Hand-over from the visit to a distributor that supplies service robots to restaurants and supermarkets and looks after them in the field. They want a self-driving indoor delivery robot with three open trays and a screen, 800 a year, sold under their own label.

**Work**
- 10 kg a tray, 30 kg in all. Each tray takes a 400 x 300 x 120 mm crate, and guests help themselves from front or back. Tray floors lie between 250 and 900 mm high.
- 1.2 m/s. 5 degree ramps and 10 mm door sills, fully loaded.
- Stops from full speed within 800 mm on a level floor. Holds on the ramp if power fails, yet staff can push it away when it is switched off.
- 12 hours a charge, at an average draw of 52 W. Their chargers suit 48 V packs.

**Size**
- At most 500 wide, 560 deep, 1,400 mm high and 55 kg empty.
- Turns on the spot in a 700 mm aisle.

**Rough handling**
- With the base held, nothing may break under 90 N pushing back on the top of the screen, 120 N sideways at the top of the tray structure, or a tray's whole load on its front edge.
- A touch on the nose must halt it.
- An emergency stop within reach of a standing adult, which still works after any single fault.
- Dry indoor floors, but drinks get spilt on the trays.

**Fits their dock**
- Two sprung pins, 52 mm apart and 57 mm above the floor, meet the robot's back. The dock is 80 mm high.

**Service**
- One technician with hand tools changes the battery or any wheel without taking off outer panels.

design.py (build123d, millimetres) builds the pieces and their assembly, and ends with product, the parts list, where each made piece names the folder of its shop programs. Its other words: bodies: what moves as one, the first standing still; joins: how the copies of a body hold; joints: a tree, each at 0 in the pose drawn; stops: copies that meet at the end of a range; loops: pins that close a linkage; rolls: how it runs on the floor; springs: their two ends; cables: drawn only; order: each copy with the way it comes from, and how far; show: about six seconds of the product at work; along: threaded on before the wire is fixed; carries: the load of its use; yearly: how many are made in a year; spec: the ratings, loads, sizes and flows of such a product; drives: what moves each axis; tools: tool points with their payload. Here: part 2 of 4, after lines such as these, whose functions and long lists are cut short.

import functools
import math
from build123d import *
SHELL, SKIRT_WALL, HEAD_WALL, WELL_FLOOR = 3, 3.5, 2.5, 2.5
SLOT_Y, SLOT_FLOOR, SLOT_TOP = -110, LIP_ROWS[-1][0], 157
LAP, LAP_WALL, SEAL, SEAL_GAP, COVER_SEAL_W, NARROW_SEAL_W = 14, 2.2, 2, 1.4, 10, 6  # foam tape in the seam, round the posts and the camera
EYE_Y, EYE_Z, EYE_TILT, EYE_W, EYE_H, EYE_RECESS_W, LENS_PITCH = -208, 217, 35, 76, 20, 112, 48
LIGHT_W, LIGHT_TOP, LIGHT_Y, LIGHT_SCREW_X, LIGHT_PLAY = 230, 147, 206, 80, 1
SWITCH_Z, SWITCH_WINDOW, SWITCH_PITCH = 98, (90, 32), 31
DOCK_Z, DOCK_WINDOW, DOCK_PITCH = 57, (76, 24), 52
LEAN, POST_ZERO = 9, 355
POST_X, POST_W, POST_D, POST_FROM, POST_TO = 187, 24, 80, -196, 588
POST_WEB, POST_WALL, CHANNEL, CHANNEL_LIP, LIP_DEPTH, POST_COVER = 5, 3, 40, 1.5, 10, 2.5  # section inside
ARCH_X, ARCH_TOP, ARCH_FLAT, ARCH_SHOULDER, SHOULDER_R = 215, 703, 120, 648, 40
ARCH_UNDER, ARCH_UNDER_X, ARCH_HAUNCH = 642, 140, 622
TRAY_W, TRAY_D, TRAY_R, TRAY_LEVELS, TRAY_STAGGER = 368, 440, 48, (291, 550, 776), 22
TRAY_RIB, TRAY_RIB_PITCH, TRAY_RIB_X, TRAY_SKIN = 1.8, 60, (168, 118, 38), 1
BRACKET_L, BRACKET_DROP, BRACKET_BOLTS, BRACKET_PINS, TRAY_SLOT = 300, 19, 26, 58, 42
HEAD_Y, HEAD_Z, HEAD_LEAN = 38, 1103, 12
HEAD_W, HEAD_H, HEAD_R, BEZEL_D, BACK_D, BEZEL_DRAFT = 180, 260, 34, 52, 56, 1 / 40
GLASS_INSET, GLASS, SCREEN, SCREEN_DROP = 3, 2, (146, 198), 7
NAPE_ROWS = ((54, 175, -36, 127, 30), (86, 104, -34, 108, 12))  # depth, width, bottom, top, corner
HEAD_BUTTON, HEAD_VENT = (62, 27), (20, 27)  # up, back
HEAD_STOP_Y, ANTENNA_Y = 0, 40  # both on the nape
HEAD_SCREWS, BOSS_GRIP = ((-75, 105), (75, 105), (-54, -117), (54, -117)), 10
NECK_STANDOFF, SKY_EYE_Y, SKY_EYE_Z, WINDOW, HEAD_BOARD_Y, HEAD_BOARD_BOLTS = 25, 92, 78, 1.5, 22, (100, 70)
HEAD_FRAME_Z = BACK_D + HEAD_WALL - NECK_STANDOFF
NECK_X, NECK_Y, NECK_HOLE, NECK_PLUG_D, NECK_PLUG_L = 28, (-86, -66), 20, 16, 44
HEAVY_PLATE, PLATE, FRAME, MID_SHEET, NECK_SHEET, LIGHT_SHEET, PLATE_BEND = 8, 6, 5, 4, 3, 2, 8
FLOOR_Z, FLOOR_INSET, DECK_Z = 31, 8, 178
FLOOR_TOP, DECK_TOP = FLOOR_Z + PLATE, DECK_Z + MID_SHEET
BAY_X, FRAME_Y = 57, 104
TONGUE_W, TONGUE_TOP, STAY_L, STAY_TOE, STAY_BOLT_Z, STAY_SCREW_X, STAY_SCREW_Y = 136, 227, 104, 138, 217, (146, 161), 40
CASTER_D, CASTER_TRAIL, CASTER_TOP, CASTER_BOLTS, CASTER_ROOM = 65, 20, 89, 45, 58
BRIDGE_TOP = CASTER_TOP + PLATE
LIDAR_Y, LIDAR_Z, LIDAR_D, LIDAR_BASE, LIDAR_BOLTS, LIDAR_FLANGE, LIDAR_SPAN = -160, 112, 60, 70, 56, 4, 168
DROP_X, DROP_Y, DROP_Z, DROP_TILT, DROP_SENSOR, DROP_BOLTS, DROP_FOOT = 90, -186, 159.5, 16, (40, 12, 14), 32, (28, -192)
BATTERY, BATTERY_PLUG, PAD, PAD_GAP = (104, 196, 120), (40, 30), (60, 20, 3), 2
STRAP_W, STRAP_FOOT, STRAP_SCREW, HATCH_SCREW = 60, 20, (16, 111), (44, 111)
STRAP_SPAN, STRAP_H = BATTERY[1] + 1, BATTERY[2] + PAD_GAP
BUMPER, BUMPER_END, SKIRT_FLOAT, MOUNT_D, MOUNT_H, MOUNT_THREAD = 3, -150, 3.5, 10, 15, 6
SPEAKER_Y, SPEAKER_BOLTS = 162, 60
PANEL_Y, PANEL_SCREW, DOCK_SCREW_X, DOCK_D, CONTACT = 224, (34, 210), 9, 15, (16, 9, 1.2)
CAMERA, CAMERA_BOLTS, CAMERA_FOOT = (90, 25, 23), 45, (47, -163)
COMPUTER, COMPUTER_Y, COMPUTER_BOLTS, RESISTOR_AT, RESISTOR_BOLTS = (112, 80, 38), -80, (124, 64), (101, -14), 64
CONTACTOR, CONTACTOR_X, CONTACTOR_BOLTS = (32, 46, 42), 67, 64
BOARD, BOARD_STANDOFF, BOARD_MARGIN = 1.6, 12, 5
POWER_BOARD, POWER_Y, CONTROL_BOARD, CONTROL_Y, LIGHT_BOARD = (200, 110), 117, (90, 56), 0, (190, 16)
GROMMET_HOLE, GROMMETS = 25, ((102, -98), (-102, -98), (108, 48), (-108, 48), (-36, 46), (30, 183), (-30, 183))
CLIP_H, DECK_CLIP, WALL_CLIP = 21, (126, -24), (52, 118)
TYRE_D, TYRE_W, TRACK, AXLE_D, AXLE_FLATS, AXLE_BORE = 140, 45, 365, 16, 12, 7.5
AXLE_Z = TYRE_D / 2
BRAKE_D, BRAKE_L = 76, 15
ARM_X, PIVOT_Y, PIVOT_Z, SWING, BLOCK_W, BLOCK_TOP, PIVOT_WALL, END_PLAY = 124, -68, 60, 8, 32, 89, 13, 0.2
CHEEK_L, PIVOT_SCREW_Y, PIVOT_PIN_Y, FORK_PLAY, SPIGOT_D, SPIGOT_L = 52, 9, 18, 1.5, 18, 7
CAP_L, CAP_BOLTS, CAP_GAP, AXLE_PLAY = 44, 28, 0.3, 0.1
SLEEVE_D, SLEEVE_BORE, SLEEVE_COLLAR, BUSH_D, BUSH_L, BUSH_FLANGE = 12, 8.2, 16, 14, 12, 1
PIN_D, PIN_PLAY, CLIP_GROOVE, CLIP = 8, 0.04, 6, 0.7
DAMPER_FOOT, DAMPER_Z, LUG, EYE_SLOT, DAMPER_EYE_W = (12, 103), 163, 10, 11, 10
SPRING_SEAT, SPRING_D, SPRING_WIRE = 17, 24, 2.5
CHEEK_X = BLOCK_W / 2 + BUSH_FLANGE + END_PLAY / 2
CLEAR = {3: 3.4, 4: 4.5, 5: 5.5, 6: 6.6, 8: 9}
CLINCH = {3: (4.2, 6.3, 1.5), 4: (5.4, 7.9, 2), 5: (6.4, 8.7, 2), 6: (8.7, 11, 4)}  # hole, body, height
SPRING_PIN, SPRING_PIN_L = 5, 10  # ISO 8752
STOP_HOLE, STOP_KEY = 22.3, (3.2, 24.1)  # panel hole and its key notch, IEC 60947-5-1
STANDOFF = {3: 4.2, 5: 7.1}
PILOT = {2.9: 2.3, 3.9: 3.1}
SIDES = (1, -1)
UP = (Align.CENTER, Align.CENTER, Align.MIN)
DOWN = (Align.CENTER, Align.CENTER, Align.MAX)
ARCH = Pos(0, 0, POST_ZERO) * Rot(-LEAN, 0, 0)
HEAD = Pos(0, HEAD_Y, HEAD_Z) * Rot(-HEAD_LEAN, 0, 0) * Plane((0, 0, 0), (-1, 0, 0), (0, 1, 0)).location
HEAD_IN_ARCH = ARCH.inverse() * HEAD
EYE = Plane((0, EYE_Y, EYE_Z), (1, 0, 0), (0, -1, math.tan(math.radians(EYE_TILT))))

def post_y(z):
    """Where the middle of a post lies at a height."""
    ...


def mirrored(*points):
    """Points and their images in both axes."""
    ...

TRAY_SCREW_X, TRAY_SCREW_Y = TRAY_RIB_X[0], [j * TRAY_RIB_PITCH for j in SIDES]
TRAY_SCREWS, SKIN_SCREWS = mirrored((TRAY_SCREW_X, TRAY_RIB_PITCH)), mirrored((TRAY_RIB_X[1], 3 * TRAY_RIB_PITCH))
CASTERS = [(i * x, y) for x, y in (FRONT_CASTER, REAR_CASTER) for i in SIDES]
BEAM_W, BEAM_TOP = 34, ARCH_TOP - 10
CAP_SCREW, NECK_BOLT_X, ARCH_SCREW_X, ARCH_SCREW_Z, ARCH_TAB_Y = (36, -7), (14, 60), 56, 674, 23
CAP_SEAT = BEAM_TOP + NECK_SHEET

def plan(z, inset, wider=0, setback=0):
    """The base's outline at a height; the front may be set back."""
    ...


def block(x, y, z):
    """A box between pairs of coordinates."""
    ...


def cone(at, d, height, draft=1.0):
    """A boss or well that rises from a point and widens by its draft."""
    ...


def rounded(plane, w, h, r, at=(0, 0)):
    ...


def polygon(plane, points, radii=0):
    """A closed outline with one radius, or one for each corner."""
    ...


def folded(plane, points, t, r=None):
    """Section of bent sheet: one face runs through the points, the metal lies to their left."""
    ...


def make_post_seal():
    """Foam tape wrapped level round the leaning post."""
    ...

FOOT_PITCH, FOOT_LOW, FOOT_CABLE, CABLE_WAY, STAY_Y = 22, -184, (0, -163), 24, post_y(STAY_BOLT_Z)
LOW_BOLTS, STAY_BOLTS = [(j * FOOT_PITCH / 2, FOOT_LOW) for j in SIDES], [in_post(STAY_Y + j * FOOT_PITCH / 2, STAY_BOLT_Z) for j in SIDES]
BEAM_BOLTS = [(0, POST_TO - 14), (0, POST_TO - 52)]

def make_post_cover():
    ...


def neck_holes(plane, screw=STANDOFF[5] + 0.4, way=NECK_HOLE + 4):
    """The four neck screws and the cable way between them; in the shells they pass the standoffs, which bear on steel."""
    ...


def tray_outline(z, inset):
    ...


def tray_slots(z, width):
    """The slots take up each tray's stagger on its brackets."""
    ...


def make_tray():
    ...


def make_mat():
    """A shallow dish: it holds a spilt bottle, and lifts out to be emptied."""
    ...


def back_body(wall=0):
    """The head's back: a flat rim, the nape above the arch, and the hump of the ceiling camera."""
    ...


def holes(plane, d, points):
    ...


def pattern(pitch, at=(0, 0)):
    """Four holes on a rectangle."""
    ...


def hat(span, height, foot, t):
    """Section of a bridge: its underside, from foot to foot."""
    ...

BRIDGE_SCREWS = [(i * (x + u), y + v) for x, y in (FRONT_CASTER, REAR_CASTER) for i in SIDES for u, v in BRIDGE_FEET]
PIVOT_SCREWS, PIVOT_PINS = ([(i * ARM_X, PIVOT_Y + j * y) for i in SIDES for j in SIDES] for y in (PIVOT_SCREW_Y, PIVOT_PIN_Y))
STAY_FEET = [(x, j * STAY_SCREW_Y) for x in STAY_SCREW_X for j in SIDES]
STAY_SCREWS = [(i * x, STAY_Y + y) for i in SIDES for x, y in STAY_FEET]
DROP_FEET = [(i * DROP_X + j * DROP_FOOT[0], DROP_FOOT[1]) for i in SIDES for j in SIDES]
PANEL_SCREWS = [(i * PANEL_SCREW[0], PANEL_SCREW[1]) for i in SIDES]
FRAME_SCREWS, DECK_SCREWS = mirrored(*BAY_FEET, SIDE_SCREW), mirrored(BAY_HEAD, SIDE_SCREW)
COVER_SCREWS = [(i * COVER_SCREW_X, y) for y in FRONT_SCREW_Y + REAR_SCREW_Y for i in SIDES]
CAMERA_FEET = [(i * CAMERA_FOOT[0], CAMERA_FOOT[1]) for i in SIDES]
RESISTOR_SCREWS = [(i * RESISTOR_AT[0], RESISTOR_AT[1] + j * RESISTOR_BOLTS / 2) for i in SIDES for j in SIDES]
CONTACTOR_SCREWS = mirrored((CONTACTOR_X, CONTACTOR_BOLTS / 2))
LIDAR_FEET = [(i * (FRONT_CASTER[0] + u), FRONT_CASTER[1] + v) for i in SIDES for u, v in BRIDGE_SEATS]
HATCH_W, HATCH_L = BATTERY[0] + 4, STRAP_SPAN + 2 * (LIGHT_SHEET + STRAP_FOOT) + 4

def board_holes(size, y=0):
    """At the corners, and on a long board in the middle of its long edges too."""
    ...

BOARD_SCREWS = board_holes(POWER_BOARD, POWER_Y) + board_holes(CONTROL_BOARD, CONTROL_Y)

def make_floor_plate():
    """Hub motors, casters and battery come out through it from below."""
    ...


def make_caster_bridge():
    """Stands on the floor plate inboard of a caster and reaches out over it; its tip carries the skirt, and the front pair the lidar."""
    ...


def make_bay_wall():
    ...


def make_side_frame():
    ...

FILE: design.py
def make_post_stay():
    """Ties the side frame's tongue to the deck; the post's upper foot screws go into it."""
    back, window = POST_X - FRAME, CABLE_WAY + 12
    with BuildPart() as stay:
        extrude(folded(Plane.XZ, ((STAY_TOE, DECK_TOP), (back, DECK_TOP), (back, TONGUE_TOP)), PLATE, PLATE_BEND), STAY_L / 2, both=True)
        # The cables' window runs right through the bend
        extrude(rounded(Plane.XY.offset(DECK_TOP), 50, window, 6, (back, 0)), PLATE + PLATE_BEND, mode=Mode.SUBTRACT)
        extrude(rounded(Plane.YZ.offset(back), window, 50, 6, (0, DECK_TOP)), -PLATE - PLATE_BEND, mode=Mode.SUBTRACT)
        extrude(holes(Plane.YZ, 6, [(j * FOOT_PITCH / 2, STAY_BOLT_Z) for j in SIDES]), back, mode=Mode.SUBTRACT)
        extrude(holes(Plane.XY.offset(DECK_TOP), CLEAR[6], STAY_FEET), PLATE, mode=Mode.SUBTRACT)
    return stay.part


def make_deck():
    tapped = COVER_SCREWS + CAMERA_FEET + RESISTOR_SCREWS + CONTACTOR_SCREWS + DROP_FEET + pattern(COMPUTER_BOLTS, (0, COMPUTER_Y))
    with BuildPart() as deck:
        extrude(rounded(Plane.XY, 2 * (POST_X - 2 * FRAME - 1), 404, 56), MID_SHEET)
        # The lidar lifts out through this notch
        extrude(rounded(Plane.XY, LIDAR_BASE + 6, 2 * LIDAR_BASE + 6, 6, (0, LIDAR_Y - LIDAR_BASE / 2)), MID_SHEET, mode=Mode.SUBTRACT)
        for d, points in ((CLEAR[5], DECK_SCREWS), (6, STAY_SCREWS), (4, tapped), (STANDOFF[3], BOARD_SCREWS), (GROMMET_HOLE, GROMMETS)):
            extrude(holes(Plane.XY, d, points), MID_SHEET, mode=Mode.SUBTRACT)
    return deck.part


def make_battery_hatch():
    with BuildPart() as hatch:
        extrude(rounded(Plane.XY, HATCH_W, HATCH_L + 2, 8), MID_SHEET)
        for d, points in ((CLEAR[5], mirrored(HATCH_SCREW)), (4, mirrored(STRAP_SCREW))):
            extrude(holes(Plane.XY, d, points), MID_SHEET, mode=Mode.SUBTRACT)
    return hatch.part


def make_battery_strap():
    with BuildPart() as strap:
        extrude(folded(Plane.YZ, hat(STRAP_SPAN, STRAP_H, STRAP_FOOT, LIGHT_SHEET), LIGHT_SHEET), STRAP_W / 2, both=True)
        extrude(holes(Plane.XY, CLEAR[4], mirrored(STRAP_SCREW)), LIGHT_SHEET, mode=Mode.SUBTRACT)
    return strap.part


def make_lidar_bracket():
    """Spans the two front caster bridges."""
    height = LIDAR_Z - LIGHT_SHEET - BRIDGE_TOP
    with BuildPart() as bracket:
        extrude(folded(Plane.XZ, hat(LIDAR_SPAN, height, 20, LIGHT_SHEET), LIGHT_SHEET), LIDAR_BOLTS / 2 + 8, both=True)
        extrude(holes(Plane.XY, CLEAR[4], [(x, y - LIDAR_Y) for x, y in LIDAR_FEET]), LIGHT_SHEET, mode=Mode.SUBTRACT)
        extrude(holes(Plane.XY, 3, pattern((LIDAR_BOLTS, LIDAR_BOLTS))), height + LIGHT_SHEET, mode=Mode.SUBTRACT)
    return bracket.part


# The floor sensors, two wide depth cameras, hang under the deck and look down through the lidar slot, above the scan plane
DROP_SEAT = Plane((0, DROP_Y, DROP_Z), (1, 0, 0), (0, -1, -math.tan(math.radians(DROP_TILT)))).offset(-DROP_SENSOR[2])
DROP_SCREWS = [(i * DROP_BOLTS / 2, 0) for i in SIDES]


def make_sensor_bracket():
    low, under = DROP_SEAT.from_local_coords((0, -DROP_SENSOR[1] / 2, 0)), DECK_Z - LIGHT_SHEET
    heel = low.Y - (under - low.Z) * math.tan(math.radians(DROP_TILT))
    with BuildPart() as bracket:
        extrude(folded(Plane.YZ, ((DROP_FOOT[1] - 8, under), (heel, under), (low.Y, low.Z)), LIGHT_SHEET), DROP_FOOT[0] + 7, both=True)
        extrude(holes(DROP_SEAT, CLEAR[3], DROP_SCREWS), -LIGHT_SHEET, mode=Mode.SUBTRACT)
        extrude(holes(Plane.XY.offset(under), CLEAR[4], [(j * DROP_FOOT[0], DROP_FOOT[1]) for j in SIDES]), LIGHT_SHEET, mode=Mode.SUBTRACT)
    return bracket.part


PANEL = Plane((0, PANEL_Y, 0), (-1, 0, 0), (0, 1, 0))


def make_switch_panel():
    with BuildPart() as panel:
        section = ((PANEL_SCREW[1] - 10, FLOOR_TOP), (PANEL_Y, FLOOR_TOP), (PANEL_Y, SWITCH_Z + 22))
        extrude(folded(Plane.YZ, section, NECK_SHEET), SWITCH_WINDOW[0] / 2 + 6, both=True)
        extrude(holes(Plane.XY, CLEAR[4], PANEL_SCREWS), FLOOR_TOP + NECK_SHEET, mode=Mode.SUBTRACT)
        with BuildSketch(PANEL):
            for x, d in ((0, STOP_HOLE), (SWITCH_PITCH, 16.2), (-SWITCH_PITCH, 8.2)):  # panel holes to IEC 60947-5-1, and for the M8 socket
                with Locations((x, SWITCH_Z)):
                    Circle(d / 2)
            with Locations(*[(i * DOCK_SCREW_X, DOCK_Z) for i in SIDES]):
                Circle(CLINCH[3][0] / 2)
            with Locations(*[(i * DOCK_PITCH / 2, DOCK_Z) for i in SIDES]):
                RectangleRounded(CONTACT[0] + 4, CONTACT[1] + 3, 2)
        extrude(amount=-NECK_SHEET, mode=Mode.SUBTRACT)
    return panel.part


def contact_section(plane):
    x = CONTACT[0] / 2 - CONTACT[2]
    return folded(plane, ((-x, -6), (-x, DOCK_D), (x, DOCK_D), (x, -6)), CONTACT[2])


def make_dock_contact():
    with BuildPart() as contact:
        extrude(contact_section(Plane.XZ), CONTACT[1] / 2, both=True)
    return contact.part


def dock_wells(wall):
    # The screws' heads lie deep behind the contacts
    return [cone((i * DOCK_SCREW_X, 0, wall), 10 - 1.4 * wall, DOCK_D - 1 + wall) for i in SIDES]


def make_contact_block():
    """Holds the contacts proud of the skirt, for the sprung pins of a low dock that stays under the stop button."""
    w, h = DOCK_WINDOW[0] - 2.5, DOCK_WINDOW[1] - 2.5
    with BuildPart() as insulator:
        extrude(rounded(Plane.XY, w, h, 3), DOCK_D, taper=1)
        extrude(rounded(Plane.XY, w - 4, h - 4, 1), DOCK_D - 2.5, taper=1, mode=Mode.SUBTRACT)
        add(dock_wells(0))
        add(dock_wells(WELL_FLOOR), mode=Mode.SUBTRACT)
        extrude(holes(Plane.XY, CLEAR[3], [(i * DOCK_SCREW_X, 0) for i in SIDES]), DOCK_D, mode=Mode.SUBTRACT)
        # Slots in which the contacts' legs are potted, with a rounded saddle between them
        x, t, y = CONTACT[0] / 2 + 0.15, CONTACT[2] + 0.3, CONTACT[1] / 2 + 0.15
        saddle = ((-x, 0), (t - x, 0), (t - x, DOCK_D), (x - t, DOCK_D), (x - t, 0), (x, 0), (x, DOCK_D + 1), (-x, DOCK_D + 1))
        for i in SIDES:
            extrude(polygon(Plane.XZ.shift_origin((i * DOCK_PITCH / 2, 0, 0)), saddle, (0, 0, t, t, 0, 0, 0, 0)), y, both=True, mode=Mode.SUBTRACT)
    return insulator.part


CAMERA_SEAT = EYE.offset(-SHELL - SEAL_GAP - CAMERA[2])


def make_camera_bracket():
    top = CAMERA_SEAT.from_local_coords((0, CAMERA[1] / 2, 0))
    heel = top.Y - (top.Z - DECK_TOP) * math.tan(math.radians(EYE_TILT))
    with BuildPart() as bracket:
        extrude(folded(Plane.YZ, ((top.Y, top.Z), (heel, DECK_TOP), (CAMERA_FOOT[1] + 9, DECK_TOP)), LIGHT_SHEET), CAMERA_FOOT[0] + 9, both=True)
        extrude(holes(CAMERA_SEAT, CLEAR[3], [(i * CAMERA_BOLTS / 2, 0) for i in SIDES]), -LIGHT_SHEET, mode=Mode.SUBTRACT)
        extrude(holes(Plane.XY.offset(DECK_TOP), CLEAR[4], CAMERA_FEET), LIGHT_SHEET, mode=Mode.SUBTRACT)
    return bracket.part


def make_shelf_plate():
    with BuildPart() as plate:
        extrude(tray_outline(0, 3.9), TRAY_SKIN)
        extrude(holes(Plane.XY, CLEAR[4], SKIN_SCREWS), TRAY_SKIN, mode=Mode.SUBTRACT)
        extrude(tray_slots(0, CLEAR[4]), TRAY_SKIN, mode=Mode.SUBTRACT)
    return plate.part


def make_tray_bracket():
    """Lies under the tray's edge, which is screwed to it from above. Two spring pins in the post keep it level."""
    depth, half = BRACKET_DROP + 10, BRACKET_L / 2
    with BuildPart() as bracket:
        extrude(folded(Plane.XZ, ((POST_X, -depth), (POST_X, 0), (TRAY_SCREW_X - 10, 0)), LIGHT_SHEET), half, both=True)
        side = ((half, 1), (half, -12), (POST_D / 2, -depth), (-POST_D / 2, -depth), (-half, -12), (-half, 1))
        extrude(polygon(Plane.YZ, side, (0, 4, 10, 10, 4, 0)), POST_X, mode=Mode.INTERSECT)
        for d, pitch in ((CLINCH[5][0], BRACKET_BOLTS), (SPRING_PIN, BRACKET_PINS)):
            extrude(holes(Plane.YZ, d, [(j * pitch / 2, -BRACKET_DROP) for j in SIDES]), POST_X, mode=Mode.SUBTRACT)
        extrude(holes(Plane.XY, CLINCH[4][0], [(TRAY_SCREW_X, y) for y in TRAY_SCREW_Y]), -LIGHT_SHEET, mode=Mode.SUBTRACT)
    return bracket.part


CAP_SCREWS = [(i * CAP_SCREW[0], CAP_SCREW[1]) for i in SIDES]
NECK_BOLTS = [(i * x, 0) for i in SIDES for x in NECK_BOLT_X]
NECK_SCREWS = [(i * NECK_X, y) for i in SIDES for y in NECK_Y]
NECK_WAY = (0, sum(NECK_Y) / 2)


def make_arch_beam():
    x = POST_X + POST_WEB + FRAME
    half = ((x, BEAM_BOLTS[1][1] - 14), (x, ARCH_SHOULDER - 4), (ARCH_FLAT - 6, BEAM_TOP))
    with BuildPart() as beam:
        extrude(folded(Plane.XZ, [*half, *((-u, z) for u, z in half[::-1])], FRAME, 5), BEAM_W / 2, both=True)
        extrude(holes(Plane.YZ, 5, BEAM_BOLTS), x, both=True, mode=Mode.SUBTRACT)
        for d, points in ((5, NECK_BOLTS), (4, CAP_SCREWS)):
            extrude(holes(Plane.XY.offset(BEAM_TOP), d, points), -FRAME, mode=Mode.SUBTRACT)
    return beam.part


NECK_SEAT = Plane(HEAD_IN_ARCH).offset(BACK_D + HEAD_WALL)


def make_neck_bracket():
    front = lambda z: NECK_SEAT.origin.Y + (z - NECK_SEAT.origin.Z) * math.tan(math.radians(HEAD_LEAN - LEAN))
    low, half = ARCH_UNDER + 5, ARCH_SCREW_X + 16
    with BuildPart() as bracket:
        section = ((ARCH_TAB_Y, ARCH_SCREW_Z - 10), (ARCH_TAB_Y, CAP_SEAT), (front(CAP_SEAT), CAP_SEAT), (front(low), low))
        extrude(folded(Plane.YZ, section, NECK_SHEET), half, both=True)
        # The rear flange is open in the middle, for the driver
        extrude(rounded(Plane.XY.offset(low), 2 * NECK_X + 24, 20, 1, (0, ARCH_TAB_Y + 2)), CAP_SEAT - low, mode=Mode.SUBTRACT)
        extrude(neck_holes(NECK_SEAT, CLEAR[5], NECK_HOLE), NECK_SHEET, mode=Mode.SUBTRACT)
        for d, points in ((CLEAR[5], NECK_BOLTS), (CLEAR[4], CAP_SCREWS)):
            extrude(holes(Plane.XY.offset(BEAM_TOP), d, points), NECK_SHEET, mode=Mode.SUBTRACT)
        extrude(holes(Plane.XZ.offset(-ARCH_TAB_Y), CLINCH[4][0], [(i * ARCH_SCREW_X, ARCH_SCREW_Z) for i in SIDES]), NECK_SHEET, mode=Mode.SUBTRACT)
    return bracket.part


HEAD_BOARD_SCREWS = pattern(HEAD_BOARD_BOLTS, (0, HEAD_BOARD_Y))
SKY_SEAT = Plane((0, SKY_EYE_Y, SKY_EYE_Z), (1, 0, 0), (0, 1, 0))
SKY_SCREWS = [(i * 11, 0) for i in SIDES]


def make_head_frame():
    seat, tab, (x, y) = Plane.XY.offset(HEAD_FRAME_Z), 17, HEAD_SCREWS[1]
    half = ((62, -123), (62, y - 16), (x + 6, y - 16), (x + 6, y + 6), (tab + 3, y + 6), (tab + 3, SKY_EYE_Y - 7))
    with BuildPart() as frame:
        extrude(polygon(seat, [*half, *((-u, v) for u, v in half[::-1])], (5, 4, 4, 5, 2, 1, 1, 2, 5, 4, 4, 5)), NECK_SHEET)
        # Shelf for the ceiling camera
        extrude(folded(Plane.YZ, ((SKY_EYE_Y - 12, HEAD_FRAME_Z), (SKY_EYE_Y, HEAD_FRAME_Z), (SKY_EYE_Y, SKY_EYE_Z + 16)), NECK_SHEET), tab, both=True)
        extrude(holes(SKY_SEAT, CLEAR[3], SKY_SCREWS), -NECK_SHEET, mode=Mode.SUBTRACT)
        extrude(rounded(seat, 44, 110, 8, (0, 14)), NECK_SHEET, mode=Mode.SUBTRACT)
        for d, points in ((CLEAR[3], HEAD_SCREWS), (STANDOFF[5], NECK_SCREWS), (STANDOFF[3], HEAD_BOARD_SCREWS), (NECK_PLUG_D + 0.2, [NECK_WAY])):
            extrude(holes(seat, d, points), NECK_SHEET, mode=Mode.SUBTRACT)
    return frame.part


# Suspension: the chassis stands on its four casters, and a sprung trailing arm presses each hub motor onto the floor
# The arm's pieces are drawn with x along the robot

LEAD_IN = 0.5
BLOCK_BORES = [(BUSH_D, (PIVOT_Y, PIVOT_Z)), (PIN_D, DAMPER_FOOT)]
BLOCK_NOSE, BLOCK_SOLE, BLOCK_SLOT_Z = PIVOT_Y - PIVOT_WALL, AXLE_Z - AXLE_FLATS / 2 + CAP_GAP, DAMPER_FOOT[1] - 9
CAP_Z, AXLE_SCREWS = AXLE_Z - AXLE_FLATS / 2 - HEAVY_PLATE, [(j * CAP_BOLTS / 2, 0) for j in SIDES]
THREAD_DEPTH = 17


def block_outline():
    low, waist, (y, z) = PIVOT_Z - PIVOT_WALL, -CAP_L / 2 - 8, DAMPER_FOOT
    points = ((BLOCK_NOSE, low), (PIVOT_Y + PIVOT_WALL, low), (waist, BLOCK_SOLE), (y + LUG, BLOCK_SOLE), (y + LUG, z + LUG), (y - LUG, z + LUG), (y - LUG, BLOCK_TOP), (waist, BLOCK_TOP),
              (BLOCK_NOSE, PIVOT_Z + PIVOT_WALL))
    return polygon(Plane.XZ, points, (8, 8, 8, 1, LUG - 1, LUG - 1, 7, 20, 12))


def reamed(bores):
    """Bores across the block, with a lead-in at both mouths."""
    y = BLOCK_W / 2
    with BuildPart() as tools:
        for d, (x, z) in bores:
            half = ((d / 2 + LEAD_IN, y), (d / 2, y - LEAD_IN))
            add(turned([(0, y), *half, *((r, -v) for r, v in half[::-1]), (0, -y)]).moved(Pos(x, 0, z) * Rot(90, 0, 0)))
    return tools.part


def turned(profile):
    """A profile of radius and height, revolved about z."""
    with BuildPart() as body:
        revolve(polygon(Plane.XZ, profile), Axis.Z)
    return body.part


def make_axle_block():
    seat = (AXLE_D + AXLE_PLAY) / 2
    with BuildPart() as arm:
        extrude(block_outline(), BLOCK_W / 2, both=True)
        add(reamed(BLOCK_BORES), mode=Mode.SUBTRACT)
        add(block((-CAP_L, CAP_L), (-EYE_SLOT / 2, EYE_SLOT / 2), (BLOCK_SLOT_Z, DAMPER_Z)), mode=Mode.SUBTRACT)
        add(block((-seat, seat), (-BLOCK_W, BLOCK_W), (CAP_Z, AXLE_Z + AXLE_FLATS / 2)), mode=Mode.SUBTRACT)  # takes the hub motor's axle, 16 with flats 12 across
        extrude(holes(Plane.XY.offset(BLOCK_SOLE), 6, AXLE_SCREWS), THREAD_DEPTH, mode=Mode.SUBTRACT)
    return arm.part


def make_axle_cap():
    """Stands clear of the block, so that its screws squeeze the axle's flats."""
    with BuildPart() as cap:
        extrude(rounded(Plane.XY, CAP_L, BLOCK_W, 4), HEAVY_PLATE)
        extrude(holes(Plane.XY, CLEAR[6], AXLE_SCREWS), HEAVY_PLATE, mode=Mode.SUBTRACT)
    return cap.part


def make_pivot_bracket():
    """A fork for the pivot, whose inner cheek rises to the damper's upper eye. The outer cheek stands clear of the arm and only guides the sleeve's spigot."""
    inner, outer, half, low, top = CHEEK_X + FRAME, CHEEK_X + FORK_PLAY + FRAME, CHEEK_L / 2, PIVOT_Z + SPIGOT_D, DAMPER_Z + 11
    side = ((half, FLOOR_TOP), (half, BLOCK_TOP), (12, top), (-12, top), (-half, BLOCK_TOP), (-half, FLOOR_TOP))
    with BuildPart() as bracket:
        extrude(folded(Plane.XZ, ((-inner, top), (-inner, FLOOR_TOP), (outer, FLOOR_TOP), (outer, low)), FRAME), half, both=True)
        extrude(polygon(Plane.YZ, side, (0, 20, 10, 10, 20, 0)), outer, both=True, mode=Mode.INTERSECT)
        extrude(holes(Plane.YZ, SLEEVE_BORE, [(0, PIVOT_Z), (0, DAMPER_Z)]), -inner, mode=Mode.SUBTRACT)
        extrude(holes(Plane.YZ, SPIGOT_D, [(0, PIVOT_Z)]), outer, mode=Mode.SUBTRACT)
        for d, y in ((6, PIVOT_SCREW_Y), (SPRING_PIN, PIVOT_PIN_Y)):
            extrude(holes(Plane.XY.offset(FLOOR_TOP), d, [(0, j * y) for j in SIDES]), FRAME, mode=Mode.SUBTRACT)
    return bracket.part


# Sleeves, from their collars on: their bolts clamp them to the inner cheek, and bushes and eye turn on them.
# The pivot sleeve goes in through the outer cheek; its journal's length sets the arm's end play, whatever the fork's width.
JOURNAL_R, EYE_SEAT, EYE_END = (SLEEVE_D - PIN_PLAY) / 2, CHEEK_X - (DAMPER_EYE_W + END_PLAY) / 2, CHEEK_X + (DAMPER_EYE_W + END_PLAY) / 2
SPIGOT_R, PIVOT_END = (SPIGOT_D - PIN_PLAY) / 2, SPIGOT_L + 2 * CHEEK_X
PIVOT_SLEEVE = [(SPIGOT_R, 0), (SPIGOT_R, SPIGOT_L - LEAD_IN), (SPIGOT_R - LEAD_IN, SPIGOT_L), (JOURNAL_R, SPIGOT_L), (JOURNAL_R, PIVOT_END - LEAD_IN), (JOURNAL_R - LEAD_IN, PIVOT_END)]
DAMPER_SLEEVE = [(SLEEVE_COLLAR / 2, 0), (SLEEVE_COLLAR / 2, EYE_SEAT), (JOURNAL_R, EYE_SEAT), (JOURNAL_R, EYE_END - LEAD_IN), (JOURNAL_R - LEAD_IN, EYE_END)]


def sleeve(outside):
    return turned([*outside, (SLEEVE_BORE / 2, outside[-1][1]), (SLEEVE_BORE / 2, 0)])


def make_pivot_sleeve():
    return sleeve(PIVOT_SLEEVE)


def make_damper_sleeve():
    return sleeve(DAMPER_SLEEVE)


DAMPER_CLIP_Y = BLOCK_W / 2 + 0.1


def pin_end(at):
    """From an E-clip's groove (DIN 6799) to the chamfered tip."""
    r, groove, wide = (PIN_D - PIN_PLAY) / 2, CLIP_GROOVE / 2, CLIP + 0.05
    return [(r, at), (groove, at), (groove, at + wide), (r, at + wide), (r, at + 2.2), (r - 0.4, at + 2.6)]


DAMPER_PIN = pin_end(DAMPER_CLIP_Y)


def make_damper_pin():
    tip = DAMPER_PIN[-1][1]
    return turned([*DAMPER_PIN, (0, tip), (0, -tip), *((r, -z) for r, z in DAMPER_PIN[::-1])])


# Circuit boards, their plugs placed from each board's middle

POWER_PLUGS = {"battery": (-36, -46), "contactor A": (-70, -28), "coil A": (-94, -20), "contactor B": (19.5, -33), "coil B": (19.5, -19), "left motor": (74, -37), "right motor": (74, -22),
               "left brake": (93, -38), "right brake": (93, -28), "release": (93, -18), "control": (-95, 27), "stop": (-16, 49), "on": (-32, 49), "dock": (24, 49), "socket": (46, 49),
               "halt": (12, 40), "head": (72, 49), "computer": (-60, 49)}
CONTROL_PLUGS = {"power": (-21, 23), "left motor": (40, 6), "right motor": (-40, 6), "computer": (0, -22), "light": (2, 23), "bumper": (-24, -22)}
LIGHT_PLUG = (-30, -3)


def circuit_board(size, screws):
    with BuildPart() as board:
        extrude(rounded(Plane.XY, *size, 2), BOARD)
        extrude(holes(Plane.XY, 3.2, screws), BOARD, mode=Mode.SUBTRACT)
    return board.part


def make_power_board():
    return circuit_board(POWER_BOARD, board_holes(POWER_BOARD))


def make_control_board():
    return circuit_board(CONTROL_BOARD, board_holes(CONTROL_BOARD))


def make_light_board():
    return circuit_board(LIGHT_BOARD, [(i * LIGHT_SCREW_X, 0) for i in SIDES])


# Bought units; the hub motor's z runs outward from the middle of its tyre

HUB_R, HUB_HALF, MAGNET_R, STACK = 56, TYRE_W / 2, 48, 28
BEARING, BEARING_Z = (17, 22.8, 23.3, 35, 10), (-21, 9)  # 6003: bore, rings, outside, width
AXLE_SHOULDER, AXLE_END = ARM_X + BLOCK_W / 2 - TRACK / 2, ARM_X - BLOCK_W / 2 - 3 - TRACK / 2


def ring(inner, outer, z0, z1):
    return turned([(inner / 2, z0), (outer / 2, z0), (outer / 2, z1), (inner / 2, z1)])


def axle_section(plane):
    with BuildSketch(plane) as section:
        Circle(AXLE_D / 2)
        Rectangle(AXLE_FLATS, AXLE_D, mode=Mode.INTERSECT)
    return section.sketch


def make_motor_stator():
    """Hollow axle, wound stack of 27 teeth, and the driver board with its encoder."""
    r, (inboard, outboard) = BEARING[0] / 2, BEARING_Z
    with BuildPart() as stator:
        add(turned([(0, AXLE_SHOULDER), (r, AXLE_SHOULDER), (r, inboard + 10), (11, inboard + 10), (11, -2), (28, -2), (28, -STACK / 2), (35, -STACK / 2), (35, STACK / 2),
                    (28, STACK / 2), (28, 7), (11, 7), (11, outboard), (r, outboard), (r, outboard + 10), (0, outboard + 10)]))
        extrude(axle_section(Plane.XY.offset(AXLE_SHOULDER)), AXLE_END - AXLE_SHOULDER)
        with PolarLocations((35 + MAGNET_R - 1.2) / 2 - 0.3, 27):
            Box(MAGNET_R - 35, 7, STACK)
        add(ring(20, 52, -7, -7 + BOARD))
        extrude(holes(Plane.XY.offset(AXLE_END), AXLE_BORE, [(0, 0)]), -AXLE_END, mode=Mode.SUBTRACT)
    return stator.part


def make_motor_rotor():
    """Hub shell with its ring of 30 magnets."""
    seat, top = BEARING[3] / 2, BEARING_Z[1] + BEARING[4]
    with BuildPart() as rotor:
        add(turned([(MAGNET_R + 3, 4 - HUB_HALF), (HUB_R, 4 - HUB_HALF), (HUB_R, HUB_HALF - 3), (HUB_R - 6, HUB_HALF - 1), (22, HUB_HALF - 1), (20, HUB_HALF), (0, HUB_HALF), (0, top + 1),
                    (seat - 2, top + 1), (seat - 2, top), (seat, top), (seat, BEARING_Z[1]), (seat + 4, BEARING_Z[1]), (seat + 5, HUB_HALF - 5), (MAGNET_R + 3, HUB_HALF - 5)]))
        with PolarLocations(MAGNET_R + 2, 30):
            Box(4, 8.5, STACK)
    return rotor.part


def make_motor_cover():
    """Side cover with its bearing seat and the heads of its six screws."""
    seat, low = BEARING[3] / 2, BEARING_Z[0]
    with BuildPart() as lid:
        add(turned([(BEARING[0] / 2 + 0.3, -HUB_HALF), (22, -HUB_HALF), (23, 1.5 - HUB_HALF), (HUB_R, 1.5 - HUB_HALF), (HUB_R, 4 - HUB_HALF), (MAGNET_R + 3, 4 - HUB_HALF), (MAGNET_R + 3, 7 - HUB_HALF),
                    (MAGNET_R, 7 - HUB_HALF), (MAGNET_R, 5 - HUB_HALF), (seat + 4, 5 - HUB_HALF), (seat + 4, low + 10), (seat, low + 10), (seat, low), (seat - 2, low), (seat - 2, low - 0.5), (BEARING[0] / 2 + 0.3, low - 0.5)]))
        with Locations((0, 0, -HUB_HALF)), PolarLocations(HUB_R - 3.5, 6):
            Cylinder(2.75, 2, align=UP)
    return lid.part


BRAKE_Z, DISC_Z, DISC_R, DISC_GAP = -HUB_HALF - 1, (-HUB_HALF - 6.3, -HUB_HALF - 3.2), BRAKE_D / 2 - 4, 0.2


def make_motor_brake():
    """Magnet, armature and end plate on the axle; without current its springs clamp the disc."""
    r, back = BRAKE_D / 2, BRAKE_Z - BRAKE_L
    with BuildPart() as brake:
        add(ring(BEARING[0], 2 * r, back, BRAKE_Z))
        add(ring(BEARING[0], 2 * DISC_R + 2, DISC_Z[0] - DISC_GAP, DISC_Z[1] + DISC_GAP), mode=Mode.SUBTRACT)
        add(ring(BEARING[0], 48, DISC_Z[1], BRAKE_Z), mode=Mode.SUBTRACT)
    return brake.part


def make_brake_disc():
    """Friction disc, splined to the side cover's boss."""
    return turned([(12, DISC_Z[0]), (DISC_R, DISC_Z[0]), (DISC_R, DISC_Z[1]), (22, DISC_Z[1]), (22, -HUB_HALF), (12, -HUB_HALF)])


def make_bearing_inner_ring():
    return ring(BEARING[0], BEARING[1], 0, BEARING[4])


def make_bearing_outer_ring():
    return ring(BEARING[2], BEARING[3], 0, BEARING[4])


def make_tyre():
    r, low, high = TYRE_D / 2, 1.5 - HUB_HALF, HUB_HALF - 1.5
    with BuildPart() as tyre:
        revolve(polygon(Plane.XZ, ((HUB_R, low), (r, low), (r, high), (HUB_R, high)), (0, 4, 4, 0)), Axis.Z)
        with PolarLocations(HUB_R + 5.5, 24):
            Cylinder(3.5, TYRE_W, mode=Mode.SUBTRACT)
        add([ring(TYRE_D - 3, TYRE_D + 2, z - 1, z + 1) for z in (-7, 7)], mode=Mode.SUBTRACT)
    return tyre.part


def damper_length(swing):
    """Between the eyes, as the arm lifts the hub motor."""
    foot = Vector(DAMPER_FOOT[0] - PIVOT_Y, DAMPER_FOOT[1] - PIVOT_Z).rotate(Axis.Z, swing)
    return (foot - Vector(0, DAMPER_Z - PIVOT_Z)).length


DAMPER_L, PISTON_Z, PISTON = damper_length(0), 36, 4
BUMP, DROOP = DAMPER_L - damper_length(SWING), damper_length(-SWING) - DAMPER_L
DAMPER = Plane((PIVOT_Y, 0, DAMPER_Z), (0, 1, 0), (DAMPER_FOOT[0] - PIVOT_Y, 0, DAMPER_FOOT[1] - DAMPER_Z))


def damper_eye(z, way, bore):
    """An eye and the spring seat behind it."""
    with BuildPart() as eye:
        extrude(holes(Plane.YZ, bore + 7, [(0, z)]), DAMPER_EYE_W / 2, both=True)
        add(block((-DAMPER_EYE_W / 2, DAMPER_EYE_W / 2), (-5, 5), (z, z + way * (SPRING_SEAT - 2))))
        extrude(holes(Plane.XY.offset(z + way * SPRING_SEAT), SPRING_D + 2, [(0, 0)]), -3 * way)
        extrude(holes(Plane.YZ, bore, [(0, z)]), DAMPER_EYE_W, both=True, mode=Mode.SUBTRACT)
    return eye.part


def make_damper_body():
    """The ends of its chamber are the bump and droop stops."""
    with BuildPart() as body:
        add(damper_eye(0, 1, SLEEVE_D))
        extrude(holes(Plane.XY.offset(SPRING_SEAT), 16, [(0, 0)]), 42)
        extrude(holes(Plane.XY.offset(PISTON_Z - BUMP), 12, [(0, 0)]), BUMP + PISTON + DROOP, mode=Mode.SUBTRACT)
        extrude(holes(Plane.XY.offset(PISTON_Z), 6, [(0, 0)]), DAMPER_L, mode=Mode.SUBTRACT)
    return body.part


def make_damper_rod():
    with BuildPart() as rod:
        add(damper_eye(DAMPER_L, -1, PIN_D))
        end = DAMPER_L - SPRING_SEAT
        add(turned([(0, PISTON_Z), (5.97, PISTON_Z), (5.97, PISTON_Z + PISTON), (2.97, PISTON_Z + PISTON), (2.97, end - 4), (8.5, end - 4), (8.5, end), (0, end)]))
    return rod.part


def make_damper_spring():
    return ring(SPRING_D - 2 * SPRING_WIRE, SPRING_D, 0, DAMPER_L - 2 * SPRING_SEAT)


def make_bush():
    """Wrapped flanged bush 12 x 14 x 12, ISO 3547."""
    return turned([(SLEEVE_D / 2, BUSH_FLANGE), (10, BUSH_FLANGE), (10, 0), (BUSH_D / 2, 0), (BUSH_D / 2, BUSH_FLANGE - BUSH_L), (SLEEVE_D / 2, BUSH_FLANGE - BUSH_L)])

def make_caster_plate():
    with BuildPart() as plate:
        extrude(rounded(Plane.XY.offset(CASTER_TOP), 60, 60, 6), -3)
        add(turned([(0, CASTER_TOP - 3), (22, CASTER_TOP - 3), (22, CASTER_TOP - 7), (6, CASTER_TOP - 7), (6, CASTER_TOP - 13.2), (11, CASTER_TOP - 13.2), (11, CASTER_TOP - 16), (0, CASTER_TOP - 16)]))
        extrude(holes(Plane.XY, CLEAR[6], pattern((CASTER_BOLTS, CASTER_BOLTS))), CASTER_TOP, mode=Mode.SUBTRACT)
    return plate.part


def make_caster_fork():
    top, axle = CASTER_TOP - 13, (CASTER_TRAIL, CASTER_D / 2)
    cheek = ((-16, top), (-12, top - 16), (axle[0] - 7, axle[1] - 10), (axle[0] + 11, axle[1] - 10), (16, top))
    with BuildPart() as fork:
        add(ring(12.1, 46, top, CASTER_TOP - 7.05))
        for i in SIDES:
            extrude(polygon(Plane.YZ.offset(i * 12.5), cheek, (0, 8, 7, 7, 0)), i * 3)
        extrude(holes(Plane.YZ, 7.9, [axle]), 17, both=True)
    return fork.part


def make_caster_wheel():
    r = CASTER_D / 2
    with BuildPart() as wheel:
        half = ((4, 12.3), (9, 12.3), (10, 8), (r - 10, 8), (r - 9, 12), (r, 12))
        revolve(polygon(Plane.XZ, [*half, *((u, -z) for u, z in half[::-1])], [0] * 5 + [3, 3] + [0] * 5), Axis.Z)
    return wheel.part


def make_lidar_base():
    with BuildPart() as base:
        extrude(rounded(Plane.XY, LIDAR_BASE, LIDAR_BASE, 8), 25)
        extrude(holes(Plane.XY, CLEAR[3], pattern((LIDAR_BOLTS, LIDAR_BOLTS))), LIDAR_FLANGE, mode=Mode.SUBTRACT)
        extrude(holes(Plane.XY.offset(LIDAR_FLANGE), 8, pattern((LIDAR_BOLTS, LIDAR_BOLTS))), 25, mode=Mode.SUBTRACT)
        add(turned([(0, 25), (5, 25), (5, 33), (8, 33), (8, 35), (0, 35)]))
    return base.part


def make_lidar_rotor():
    r = LIDAR_D / 2
    with BuildPart() as rotor:
        add(turned([(5.05, 25.1), (r, 25.1), (r, 47), (r - 3, 50), (0, 50), (0, 35.5), (8.5, 35.5), (8.5, 32.9), (5.05, 32.9)]))
        extrude(holes(Plane.XZ.offset(r - 5), 10, [(i * 8, (SLOT_FLOOR + SLOT_TOP) / 2 - LIDAR_Z) for i in SIDES]), 6, mode=Mode.SUBTRACT)
    return rotor.part


def make_battery():
    with BuildPart() as pack:
        Box(*BATTERY, align=UP)
        fillet(pack.edges(), 4)
        with Locations((*BATTERY_PLUG, BATTERY[2])):
            Box(16, 16, 8, align=UP)  # XT60 socket
    return pack.part


def make_battery_pad():
    with BuildPart() as pad:
        Box(*PAD, align=DOWN)
    return pad.part


def make_depth_camera():
    with BuildPart() as camera:
        extrude(rounded(Plane.XY, CAMERA[0], CAMERA[1], 11), CAMERA[2])
        extrude(holes(Plane.XY, 3, [(i * CAMERA_BOLTS / 2, 0) for i in SIDES]), 6, mode=Mode.SUBTRACT)
        # Two lenses, and the projector between them
        for d, points in ((12, [(i * LENS_PITCH / 2, 0) for i in SIDES]), (8, [(0, 0)])):
            extrude(holes(Plane.XY.offset(CAMERA[2]), d, points), -1, mode=Mode.SUBTRACT)
    return camera.part


def make_computer():
    w, d, h = COMPUTER
    with BuildPart() as computer:
        extrude(rounded(Plane.XY, COMPUTER_BOLTS[0] + 12, d, 4), 2)
        Box(w, d, h, align=UP)
        with Locations((0, 0, h)), GridLocations(8, 0, 14, 1):
            Box(5, d, 10, align=DOWN, mode=Mode.SUBTRACT)
        with Locations(*[(i * w / 2, y, z) for i in SIDES for y, z in ((-22, 23), (-22, 14), (0, 14), (22, 14))]):
            Box(8, 14, 7, mode=Mode.SUBTRACT)
        extrude(holes(Plane.XY, CLEAR[4], pattern(COMPUTER_BOLTS)), 2, mode=Mode.SUBTRACT)
    return computer.part


def make_brake_resistor():
    with BuildPart() as resistor:
        extrude(rounded(Plane.XY, 22, RESISTOR_BOLTS + 11, 2), 2)
        Box(22, RESISTOR_BOLTS - 14, 16, align=UP)
        with Locations((0, 0, 16)), GridLocations(5, 0, 4, 1):
            Box(2, RESISTOR_BOLTS, 3, align=DOWN, mode=Mode.SUBTRACT)
        extrude(holes(Plane.XY, CLEAR[4], [(0, j * RESISTOR_BOLTS / 2) for j in SIDES]), 2, mode=Mode.SUBTRACT)
    return resistor.part


def make_contactor():
    """Its two terminals face the power board."""
    with BuildPart() as contactor:
        with BuildSketch():
            SlotCenterToCenter(CONTACTOR_BOLTS, 12, rotation=90)
        extrude(amount=2)
        extrude(rounded(Plane.XY, *CONTACTOR[:2], 4), CONTACTOR[2])
        extrude(holes(Plane.XZ.offset(-CONTACTOR[1] / 2), 8, [(i * 9, CONTACTOR[2] - 10) for i in SIDES]), -3)
        extrude(holes(Plane.XY, CLEAR[4], [(0, j * CONTACTOR_BOLTS / 2) for j in SIDES]), 2, mode=Mode.SUBTRACT)
    return contactor.part


def make_floor_sensor():
    with BuildPart() as sensor:
        extrude(rounded(Plane.XY, *DROP_SENSOR[:2], 2), DROP_SENSOR[2])
        extrude(holes(Plane.XY, 3, DROP_SCREWS), 6, mode=Mode.SUBTRACT)
        # A lens between two infrared emitters
        for d, points in ((8, [(0, 0)]), (5, [(i * 11, 0) for i in SIDES])):
            extrude(holes(Plane.XY.offset(DROP_SENSOR[2]), d, points), -1, mode=Mode.SUBTRACT)
    return sensor.part


def make_speaker():
    with BuildPart() as speaker:
        with BuildSketch():
            SlotCenterToCenter(SPEAKER_BOLTS, 11, rotation=90)
        extrude(amount=2)
        add(turned([(0, 0), (25, 0), (25, 3), (15, 12), (17, 12), (17, 22), (0, 22)]))
        add(turned([(0, 0), (22, 0), (7, 8), (0, 6)]), mode=Mode.SUBTRACT)
        extrude(holes(Plane.XY, CLEAR[4], [(0, j * SPEAKER_BOLTS / 2) for j in SIDES]), 2, mode=Mode.SUBTRACT)
    return speaker.part


def make_bumper_strip():
    """Lies on the floor plate's front edge; a push anywhere on the nose slides the floating skirt's rim onto it."""
    with BuildPart() as strip:
        extrude(plan(0, FLOOR_INSET - BUMPER), PLATE)
        extrude(plan(0, FLOOR_INSET), PLATE, mode=Mode.SUBTRACT)
        split(bisect_by=Plane((0, BUMPER_END, 0), z_dir=(0, -1, 0)))
    return strip.part


def make_skirt_mount():
    # Rubber bobbin with an M4 stud below and an M4 thread above
    floor = MOUNT_H - MOUNT_THREAD - 1
    return turned([(0, -MOUNT_THREAD), (1.5, -MOUNT_THREAD), (2, 0.5 - MOUNT_THREAD), (2, 0), (MOUNT_D / 2, 0), (MOUNT_D / 2, MOUNT_H), (2, MOUNT_H), (2, floor), (0, floor)])


def make_stop_button():
    """Its head stands proud of the skirt, for a shoe."""
    return turned([(0, -32), (9.5, -32), (9.5, -16), (11, -16), (11, 0), (13, 0), (13, 8), (8, 8), (8, 14), (12, 14), (12, 18), (10, 20), (6.5, 20), (6, 19.2), (0, 19.2)])


def make_head_stop_button():
    # A palm mushroom that stands out beyond the arch; its key takes the twist that lets it go
    with BuildPart() as button:
        add(turned([(0, -24), (9.5, -24), (9.5, -12), (11, -12), (11, 0), (15, 0), (15, 18), (10, 18), (10, 24), (20, 24), (20, 35), (17, 38.5), (8, 40), (0, 40)]))
        add(block((-1.5, 1.5), (0, 12.6), (0.3 - HEAD_WALL, 0)))
    return button.part


def push_button(d, length):
    return turned([(0, -length), (d / 2 - 1.5, -length), (d / 2 - 1.5, -12), (d / 2, -12), (d / 2, 0), (d / 2 + 1, 0), (d / 2 + 0.5, 1.5), (d / 2 - 1.5, 1.5), (d / 2 - 1.5, 2.2), (0, 2.2)])


def make_power_button():
    return push_button(16, 28)


def make_head_button():
    return push_button(12, 17)


def make_charge_socket():
    return turned([(0, -13), (3.25, -13), (3.25, -8), (4, -8), (4, 0), (5, 0), (5, 2), (2.9, 2), (2.9, -7), (1, -7), (1, 0), (0, 0)])


def make_neck_socket():
    """Push-pull socket; the groove in its bore takes the plug's latch."""
    r = NECK_PLUG_D / 2
    with BuildPart() as socket:
        add(turned([(0, -16), (r - 1, -16), (r - 1, -12), (r, -12), (r, 0), (r + 1.5, 0), (r + 1.5, 2), (6.5, 2), (6, 1.5), (6, -3), (6.6, -3), (6.6, -6), (6, -6), (6, -10), (0, -10)]))
        add(block((-1.1, 1.1), (0, 7), (-2, 2)), mode=Mode.SUBTRACT)  # keyway
    return socket.part


def make_neck_plug():
    r, top = NECK_PLUG_D / 2, NECK_PLUG_L + 2
    with BuildPart() as plug:
        add(turned([(0, -9.8), (5.5, -9.8), (5.95, -9.3), (5.95, -5.5), (6.4, -3.1), (5.95, -3.1), (5.95, 2), (r, 2), (r, top - 8), (6, top), (0, top)]))
        add(block((-1, 1), (0, 6.9), (-1.8, 2)))  # key
    return plug.part


def make_interface_board():
    with BuildPart() as board:
        extrude(rounded(Plane.XY, HEAD_BOARD_BOLTS[0] + 8, HEAD_BOARD_BOLTS[1] + 8, 3), BOARD)
        extrude(rounded(Plane.XY.offset(BOARD), 36, 36, 1), 9)
        with Locations(*[(x, j * (HEAD_BOARD_BOLTS[1] / 2 - 1), BOARD) for x in (-28, 0, 28) for j in SIDES]):
            Box(16, 9, 7, align=UP)
        extrude(holes(Plane.XY, 3.2, pattern(HEAD_BOARD_BOLTS)), BOARD, mode=Mode.SUBTRACT)
    return board.part


def make_ceiling_camera():
    with BuildPart() as camera:
        extrude(rounded(Plane.XY, 30, 26, 2), 9)
        Cylinder(6.5, 25, align=UP)
        extrude(holes(Plane.XY, 3, SKY_SCREWS), 6, mode=Mode.SUBTRACT)
    return camera.part


def make_face_camera():
    with BuildPart() as camera:
        extrude(rounded(Plane.XY.offset(GLASS + HEAD_WALL), 14, 14, 1), 5)
        add(turned([(0, 0.3), (2.9, 0.3), (2.9, GLASS + 0.2), (4.9, GLASS + 0.2), (4.9, GLASS + HEAD_WALL), (0, GLASS + HEAD_WALL)]))
    return camera.part


def make_antenna():
    with BuildPart() as antenna:
        extrude(rounded(Plane.XY, 44, 12, 1), 1)
    return antenna.part


@functools.cache
def make_grommet(hole, panel):
    r = hole / 2
    return turned([(r - 2.5, -1.5), (r, -1.5), (r + 0.8, -0.5), (r + 0.8, 0), (r, 0), (r, panel), (r + 1.5, panel), (r + 1.5, panel + 1.5), (r - 2.5, panel + 1.5)])


def make_cable_clip():
    with BuildPart() as clip:
        extrude(rounded(Plane.XY, 19, 19, 2), 2)
        Box(6, 4, CLIP_H - 6, align=UP)
        with BuildSketch(Plane.YZ):
            with Locations((0, CLIP_H)):
                Circle(7)
                Circle(5.5, mode=Mode.SUBTRACT)
                Rectangle(1.5, 8, align=(Align.CENTER, Align.MIN), mode=Mode.SUBTRACT)
        extrude(amount=3, both=True)
    return clip.part


# Fasteners

HEADS = {3: (5.7, 1.65, 2), 4: (7.6, 2.2, 2.5), 5: (9.5, 2.75, 3), 6: (10.5, 3.3, 4), 8: (14, 4.4, 5), 2.9: (5.5, 2.4, 2), 3.9: (7.4, 3.2, 2.5)}  # across, high, key


@functools.cache
def make_screw(d, length):
    """ISO 7380 button head, or a pan head for plastics."""
    across, high, key = HEADS[d]
    point = (0.8 * d, 0.1 * d) if d in PILOT else (0.12 * d, 0.38 * d)
    with BuildPart() as screw:
        add(turned([(0, -length), (point[1], -length), (d / 2, point[0] - length), (d / 2, 0), (across / 2, 0), (across / 2, 0.15 * high), (0.45 * across, 0.4 * high), (0.25 * across, high), (0, high)]))
        with BuildSketch(Plane.XY.offset(high)):
            RegularPolygon(key / 2, 6, major_radius=False)
        extrude(amount=-0.6 * high, mode=Mode.SUBTRACT)
    return screw.part


def make_lock_nut():
    """ISO 7040, M8."""
    with BuildPart() as nut:
        add(make_panel_nut(8, 13, 6.8))
        add(turned([(4, 6.8), (6.1, 6.8), (5.2, 9.2), (4, 9.2)]))
    return nut.part


def make_spring_pin():
    # Its slit is left out
    r, length = SPRING_PIN / 2, SPRING_PIN_L
    return turned([(r - 1, 0), (r - 0.3, 0), (r, 0.8), (r, length - 0.8), (r - 0.3, length), (r - 1, length)])


@functools.cache
def make_clinch_nut(d):
    hole, body, high = CLINCH[d]
    return turned([(d / 2, -0.9), (hole / 2, -0.9), (hole / 2, 0), (body / 2, 0), (body / 2, high), (d / 2, high)])


@functools.cache
def make_standoff(d, length):
    return ring(d, STANDOFF[d], 0, length)


def make_panel_nut(d, flats, high):
    with BuildPart() as nut:
        with BuildSketch():
            RegularPolygon(flats / 2, 6, major_radius=False)
            Circle(d / 2, mode=Mode.SUBTRACT)
        extrude(amount=high)
    return nut.part


def make_e_clip():
    with BuildPart() as clip:
        with BuildSketch():
            Circle(CLIP_GROOVE)
            Circle(CLIP_GROOVE / 2, mode=Mode.SUBTRACT)
            with Locations((CLIP_GROOVE, 0)):
                Rectangle(2 * CLIP_GROOVE, 0.82 * CLIP_GROOVE, mode=Mode.SUBTRACT)
        extrude(amount=CLIP)
    return clip.part


# Places

HANDS = (Rot(0, 0, 0), Rot(0, 0, 180))  # left, right
FLIP, ALONG_X, ALONG_Y = Rot(180, 0, 0), Rot(0, 90, 0), Rot(-90, 0, 0)
HUB = Pos(TRACK / 2, 0, AXLE_Z) * ALONG_X
ARMS = [Pos(i * ARM_X, 0) * Rot(0, 0, 90) for i in SIDES]
PIVOTS = [Pos(i * ARM_X, PIVOT_Y) * hand for i, hand in zip(SIDES, HANDS)]
PIVOT_AXES, EYE_AXES = ([at * Pos(-CHEEK_X, 0, z) * ALONG_X for at in PIVOTS] for z in (PIVOT_Z, DAMPER_Z))
DROP_SEATS = [Pos(i * DROP_X, 0) * DROP_SEAT.location for i in SIDES]
TRAYS = [Pos(0, k * TRAY_STAGGER, z) for k, z in enumerate(TRAY_LEVELS)]
BRACKETS = [Pos(0, post_y(z - BRACKET_DROP), z) * hand for z in TRAY_LEVELS for hand in HANDS]
POSTS = [ARCH * hand * Pos(POST_X, 0, 0) for hand in HANDS]
LOW_PLACES, STAY_PLACES = ([ARCH * Pos(0, y, z) * hand * ALONG_X for hand in HANDS for y, z in bolts] for bolts in (LOW_BOLTS, STAY_BOLTS))
TRAY_BOLT_PLACES, TRAY_PIN_PLACES = ([bracket * Pos(0, j * pitch / 2, -BRACKET_DROP) * ALONG_X for bracket in BRACKETS for j in SIDES] for pitch in (BRACKET_BOLTS, BRACKET_PINS))
TRAY_SCREW_PLACES = [bracket * Pos(TRAY_SCREW_X, y) for bracket in BRACKETS for y in TRAY_SCREW_Y]
SWITCHES = [PANEL.location * Pos(x, SWITCH_Z) for x in (0, SWITCH_PITCH, -SWITCH_PITCH)]
DOCK = PANEL.location * Pos(0, DOCK_Z)
HEAD_STOP = HEAD * Pos(0, HEAD_STOP_Y, NAPE_ROWS[1][0])
HEAD_SWITCH = HEAD * Pos((BEZEL_D - HEAD_BUTTON[1]) * BEZEL_DRAFT - HEAD_W / 2, *HEAD_BUTTON) * Rot(0, -90 - math.degrees(math.atan(BEZEL_DRAFT)), 0)
ARCH_SCREWS = [ARCH * Pos(i * ARCH_SCREW_X, ARCH_TAB_Y, ARCH_SCREW_Z) * ALONG_Y for i in SIDES]
HEAD_BOARD_Z = HEAD_FRAME_Z + 8
NECK_SOCKET = HEAD * Pos(*NECK_WAY, HEAD_FRAME_Z + NECK_SHEET)
CASTER_SCREWS = [at for caster in CASTERS for at in pattern((CASTER_BOLTS, CASTER_BOLTS), caster)]


def across(x, z, y):
    """Both ends of a pin, each facing outward."""
    return [Pos(x, j * y, z) * Rot(-90 * j, 0, 0) for j in SIDES]


def ceiling_seat():
    """Where the ceiling camera looks out, on the inside of the hump."""
    at, normal = max(back_body(HEAD_WALL).find_intersection_points(Axis((0, 0, SKY_EYE_Z), (0, 1, 0))), key=lambda hit: hit[0].Y)
    return Plane(at, z_dir=-normal).location


def down(points, z):
    return [Pos(x, y, z) for x, y in points]


def up(points, z):
    return [Pos(x, y, z) * FLIP for x, y in points]


if __name__ == "__main__":
    bridge, bay_wall, side_frame, speaker = make_caster_bridge(), make_bay_wall(), make_side_frame(), make_speaker()
    caster_plate, caster_fork, caster_wheel = make_caster_plate(), make_caster_fork(), make_caster_wheel()
    pivot_bracket, axle_block, axle_cap, skirt_mount = make_pivot_bracket(), make_axle_block(), make_axle_cap(), make_skirt_mount()
    pivot_sleeve, damper_sleeve, damper_pin, bush = make_pivot_sleeve(), make_damper_sleeve(), make_damper_pin(), make_bush()
    damper_body, damper_rod, damper_spring = make_damper_body(), make_damper_rod(), make_damper_spring()
    e_clip, lock_nut, spring_pin, battery_pad = make_e_clip(), make_lock_nut(), make_spring_pin(), make_battery_pad()
    post_stay, post_seal, sensor_bracket, floor_sensor = make_post_stay(), make_post_seal(), make_sensor_bracket(), make_floor_sensor()
    stator, rotor, motor_cover, tyre = make_motor_stator(), make_motor_rotor(), make_motor_cover(), make_tyre()
    brake, brake_disc, contactor = make_motor_brake(), make_brake_disc(), make_contactor()
    inner_ring, outer_ring, resistor, cable_clip, contact = make_bearing_inner_ring(), make_bearing_outer_ring(), make_brake_resistor(), make_cable_clip(), make_dock_contact()
    tray, mat, shelf_plate, tray_bracket, post_cover = make_tray(), make_mat(), make_shelf_plate(), make_tray_bracket(), make_post_cover()
    assembly = Compound(children=[
        Pos(0, 0, FLOOR_Z) * make_floor_plate(),  # Floor plate-1
        *[at * hand * bridge for at, hand in zip(down(CASTERS, FLOOR_TOP), 2 * HANDS)],  # Caster bridge
        *[at * make_screw(6, 12) for at in down(BRIDGE_SCREWS, FLOOR_TOP + PLATE)],  # Bridge screw
        *[at * caster_plate for at in down(CASTERS, 0)],  # Caster plate
        *[at * caster_fork for at in down(CASTERS, 0)],  # Caster fork
        *[Pos(x, y + CASTER_TRAIL, CASTER_D / 2) * ALONG_X * caster_wheel for x, y in CASTERS],  # Caster wheel
        *[at * make_screw(6, 10) for at in up(CASTER_SCREWS, CASTER_TOP - 3)],  # Caster screw
        *[hand * bay_wall for hand in HANDS],  # Bay wall
        *[hand * Pos(BAY_X + FRAME, i * WALL_CLIP[0], WALL_CLIP[1]) * ALONG_X * cable_clip for hand, i in zip(HANDS, SIDES)],  # Wall clip
        *[hand * side_frame for hand in HANDS],  # Side frame
        *[at * make_screw(5, 12) for at in up(FRAME_SCREWS, FLOOR_Z)],  # Frame screw
        *[at * pivot_bracket for at in PIVOTS],  # Pivot bracket
        *[at * spring_pin for at in down(PIVOT_PINS, FLOOR_TOP - SPRING_PIN_L / 2)],  # Pivot pin
        *[at * make_screw(6, 12) for at in up(PIVOT_SCREWS, FLOOR_Z)],  # Pivot screw
        *[at * axle_block for at in ARMS],  # Axle block
        *[arm * at * bush for arm in ARMS for at in across(PIVOT_Y, PIVOT_Z, BLOCK_W / 2)],  # Bush
        *[at * Pos(0, 0, PIVOT_END) * FLIP * pivot_sleeve for at in PIVOT_AXES],  # Pivot sleeve
        *[at * Pos(0, 0, PIVOT_END) * make_screw(8, 60) for at in PIVOT_AXES],  # Pivot bolt
        *[at * Pos(0, 0, -FRAME) * FLIP * lock_nut for at in PIVOT_AXES],  # Pivot nut
        *[at * DAMPER.location * damper_body for at in ARMS],  # Damper body
        *[at * DAMPER.location * damper_rod for at in ARMS],  # Damper rod
        *[at * DAMPER.location * Pos(0, 0, SPRING_SEAT) * damper_spring for at in ARMS],  # Damper spring
        *[at * damper_sleeve for at in EYE_AXES],  # Damper sleeve
        *[at * Pos(0, 0, EYE_END) * make_screw(8, 40) for at in EYE_AXES],  # Damper bolt
        *[at * Pos(0, 0, -FRAME) * FLIP * lock_nut for at in EYE_AXES],  # Damper nut
        *[at * Pos(DAMPER_FOOT[0], 0, DAMPER_FOOT[1]) * ALONG_Y * damper_pin for at in ARMS],  # Damper pin
        *[arm * at * e_clip for arm in ARMS for at in across(*DAMPER_FOOT, DAMPER_CLIP_Y)],  # Damper clip
        *[hand * HUB * stator for hand in HANDS],  # Motor stator
        *[hand * HUB * rotor for hand in HANDS],  # Motor rotor
        *[hand * HUB * motor_cover for hand in HANDS],  # Motor cover
        *[hand * HUB * brake for hand in HANDS],  # Motor brake
        *[hand * HUB * brake_disc for hand in HANDS],  # Brake disc
        *[hand * HUB * Pos(0, 0, z) * inner_ring for hand in HANDS for z in BEARING_Z],  # Bearing inner ring
        *[hand * HUB * Pos(0, 0, z) * outer_ring for hand in HANDS for z in BEARING_Z],  # Bearing outer ring
        *[hand * HUB * tyre for hand in HANDS],  # Tyre
        *[at * Pos(0, 0, CAP_Z) * axle_cap for at in ARMS],  # Axle cap
        *[arm * at * make_screw(6, 20) for arm in ARMS for at in up(AXLE_SCREWS, CAP_Z)],  # Axle screw
        Pos(0, 0, FLOOR_Z - MID_SHEET) * make_battery_hatch(),  # Battery hatch-1
        Pos(0, 0, FLOOR_Z) * make_battery(),  # Battery-1
        Pos(0, 0, FLOOR_Z) * make_battery_strap(),  # Battery strap-1
        *[Pos(0, j * STRAP_SPAN / 3, FLOOR_Z + STRAP_H) * battery_pad for j in SIDES],  # Battery pad
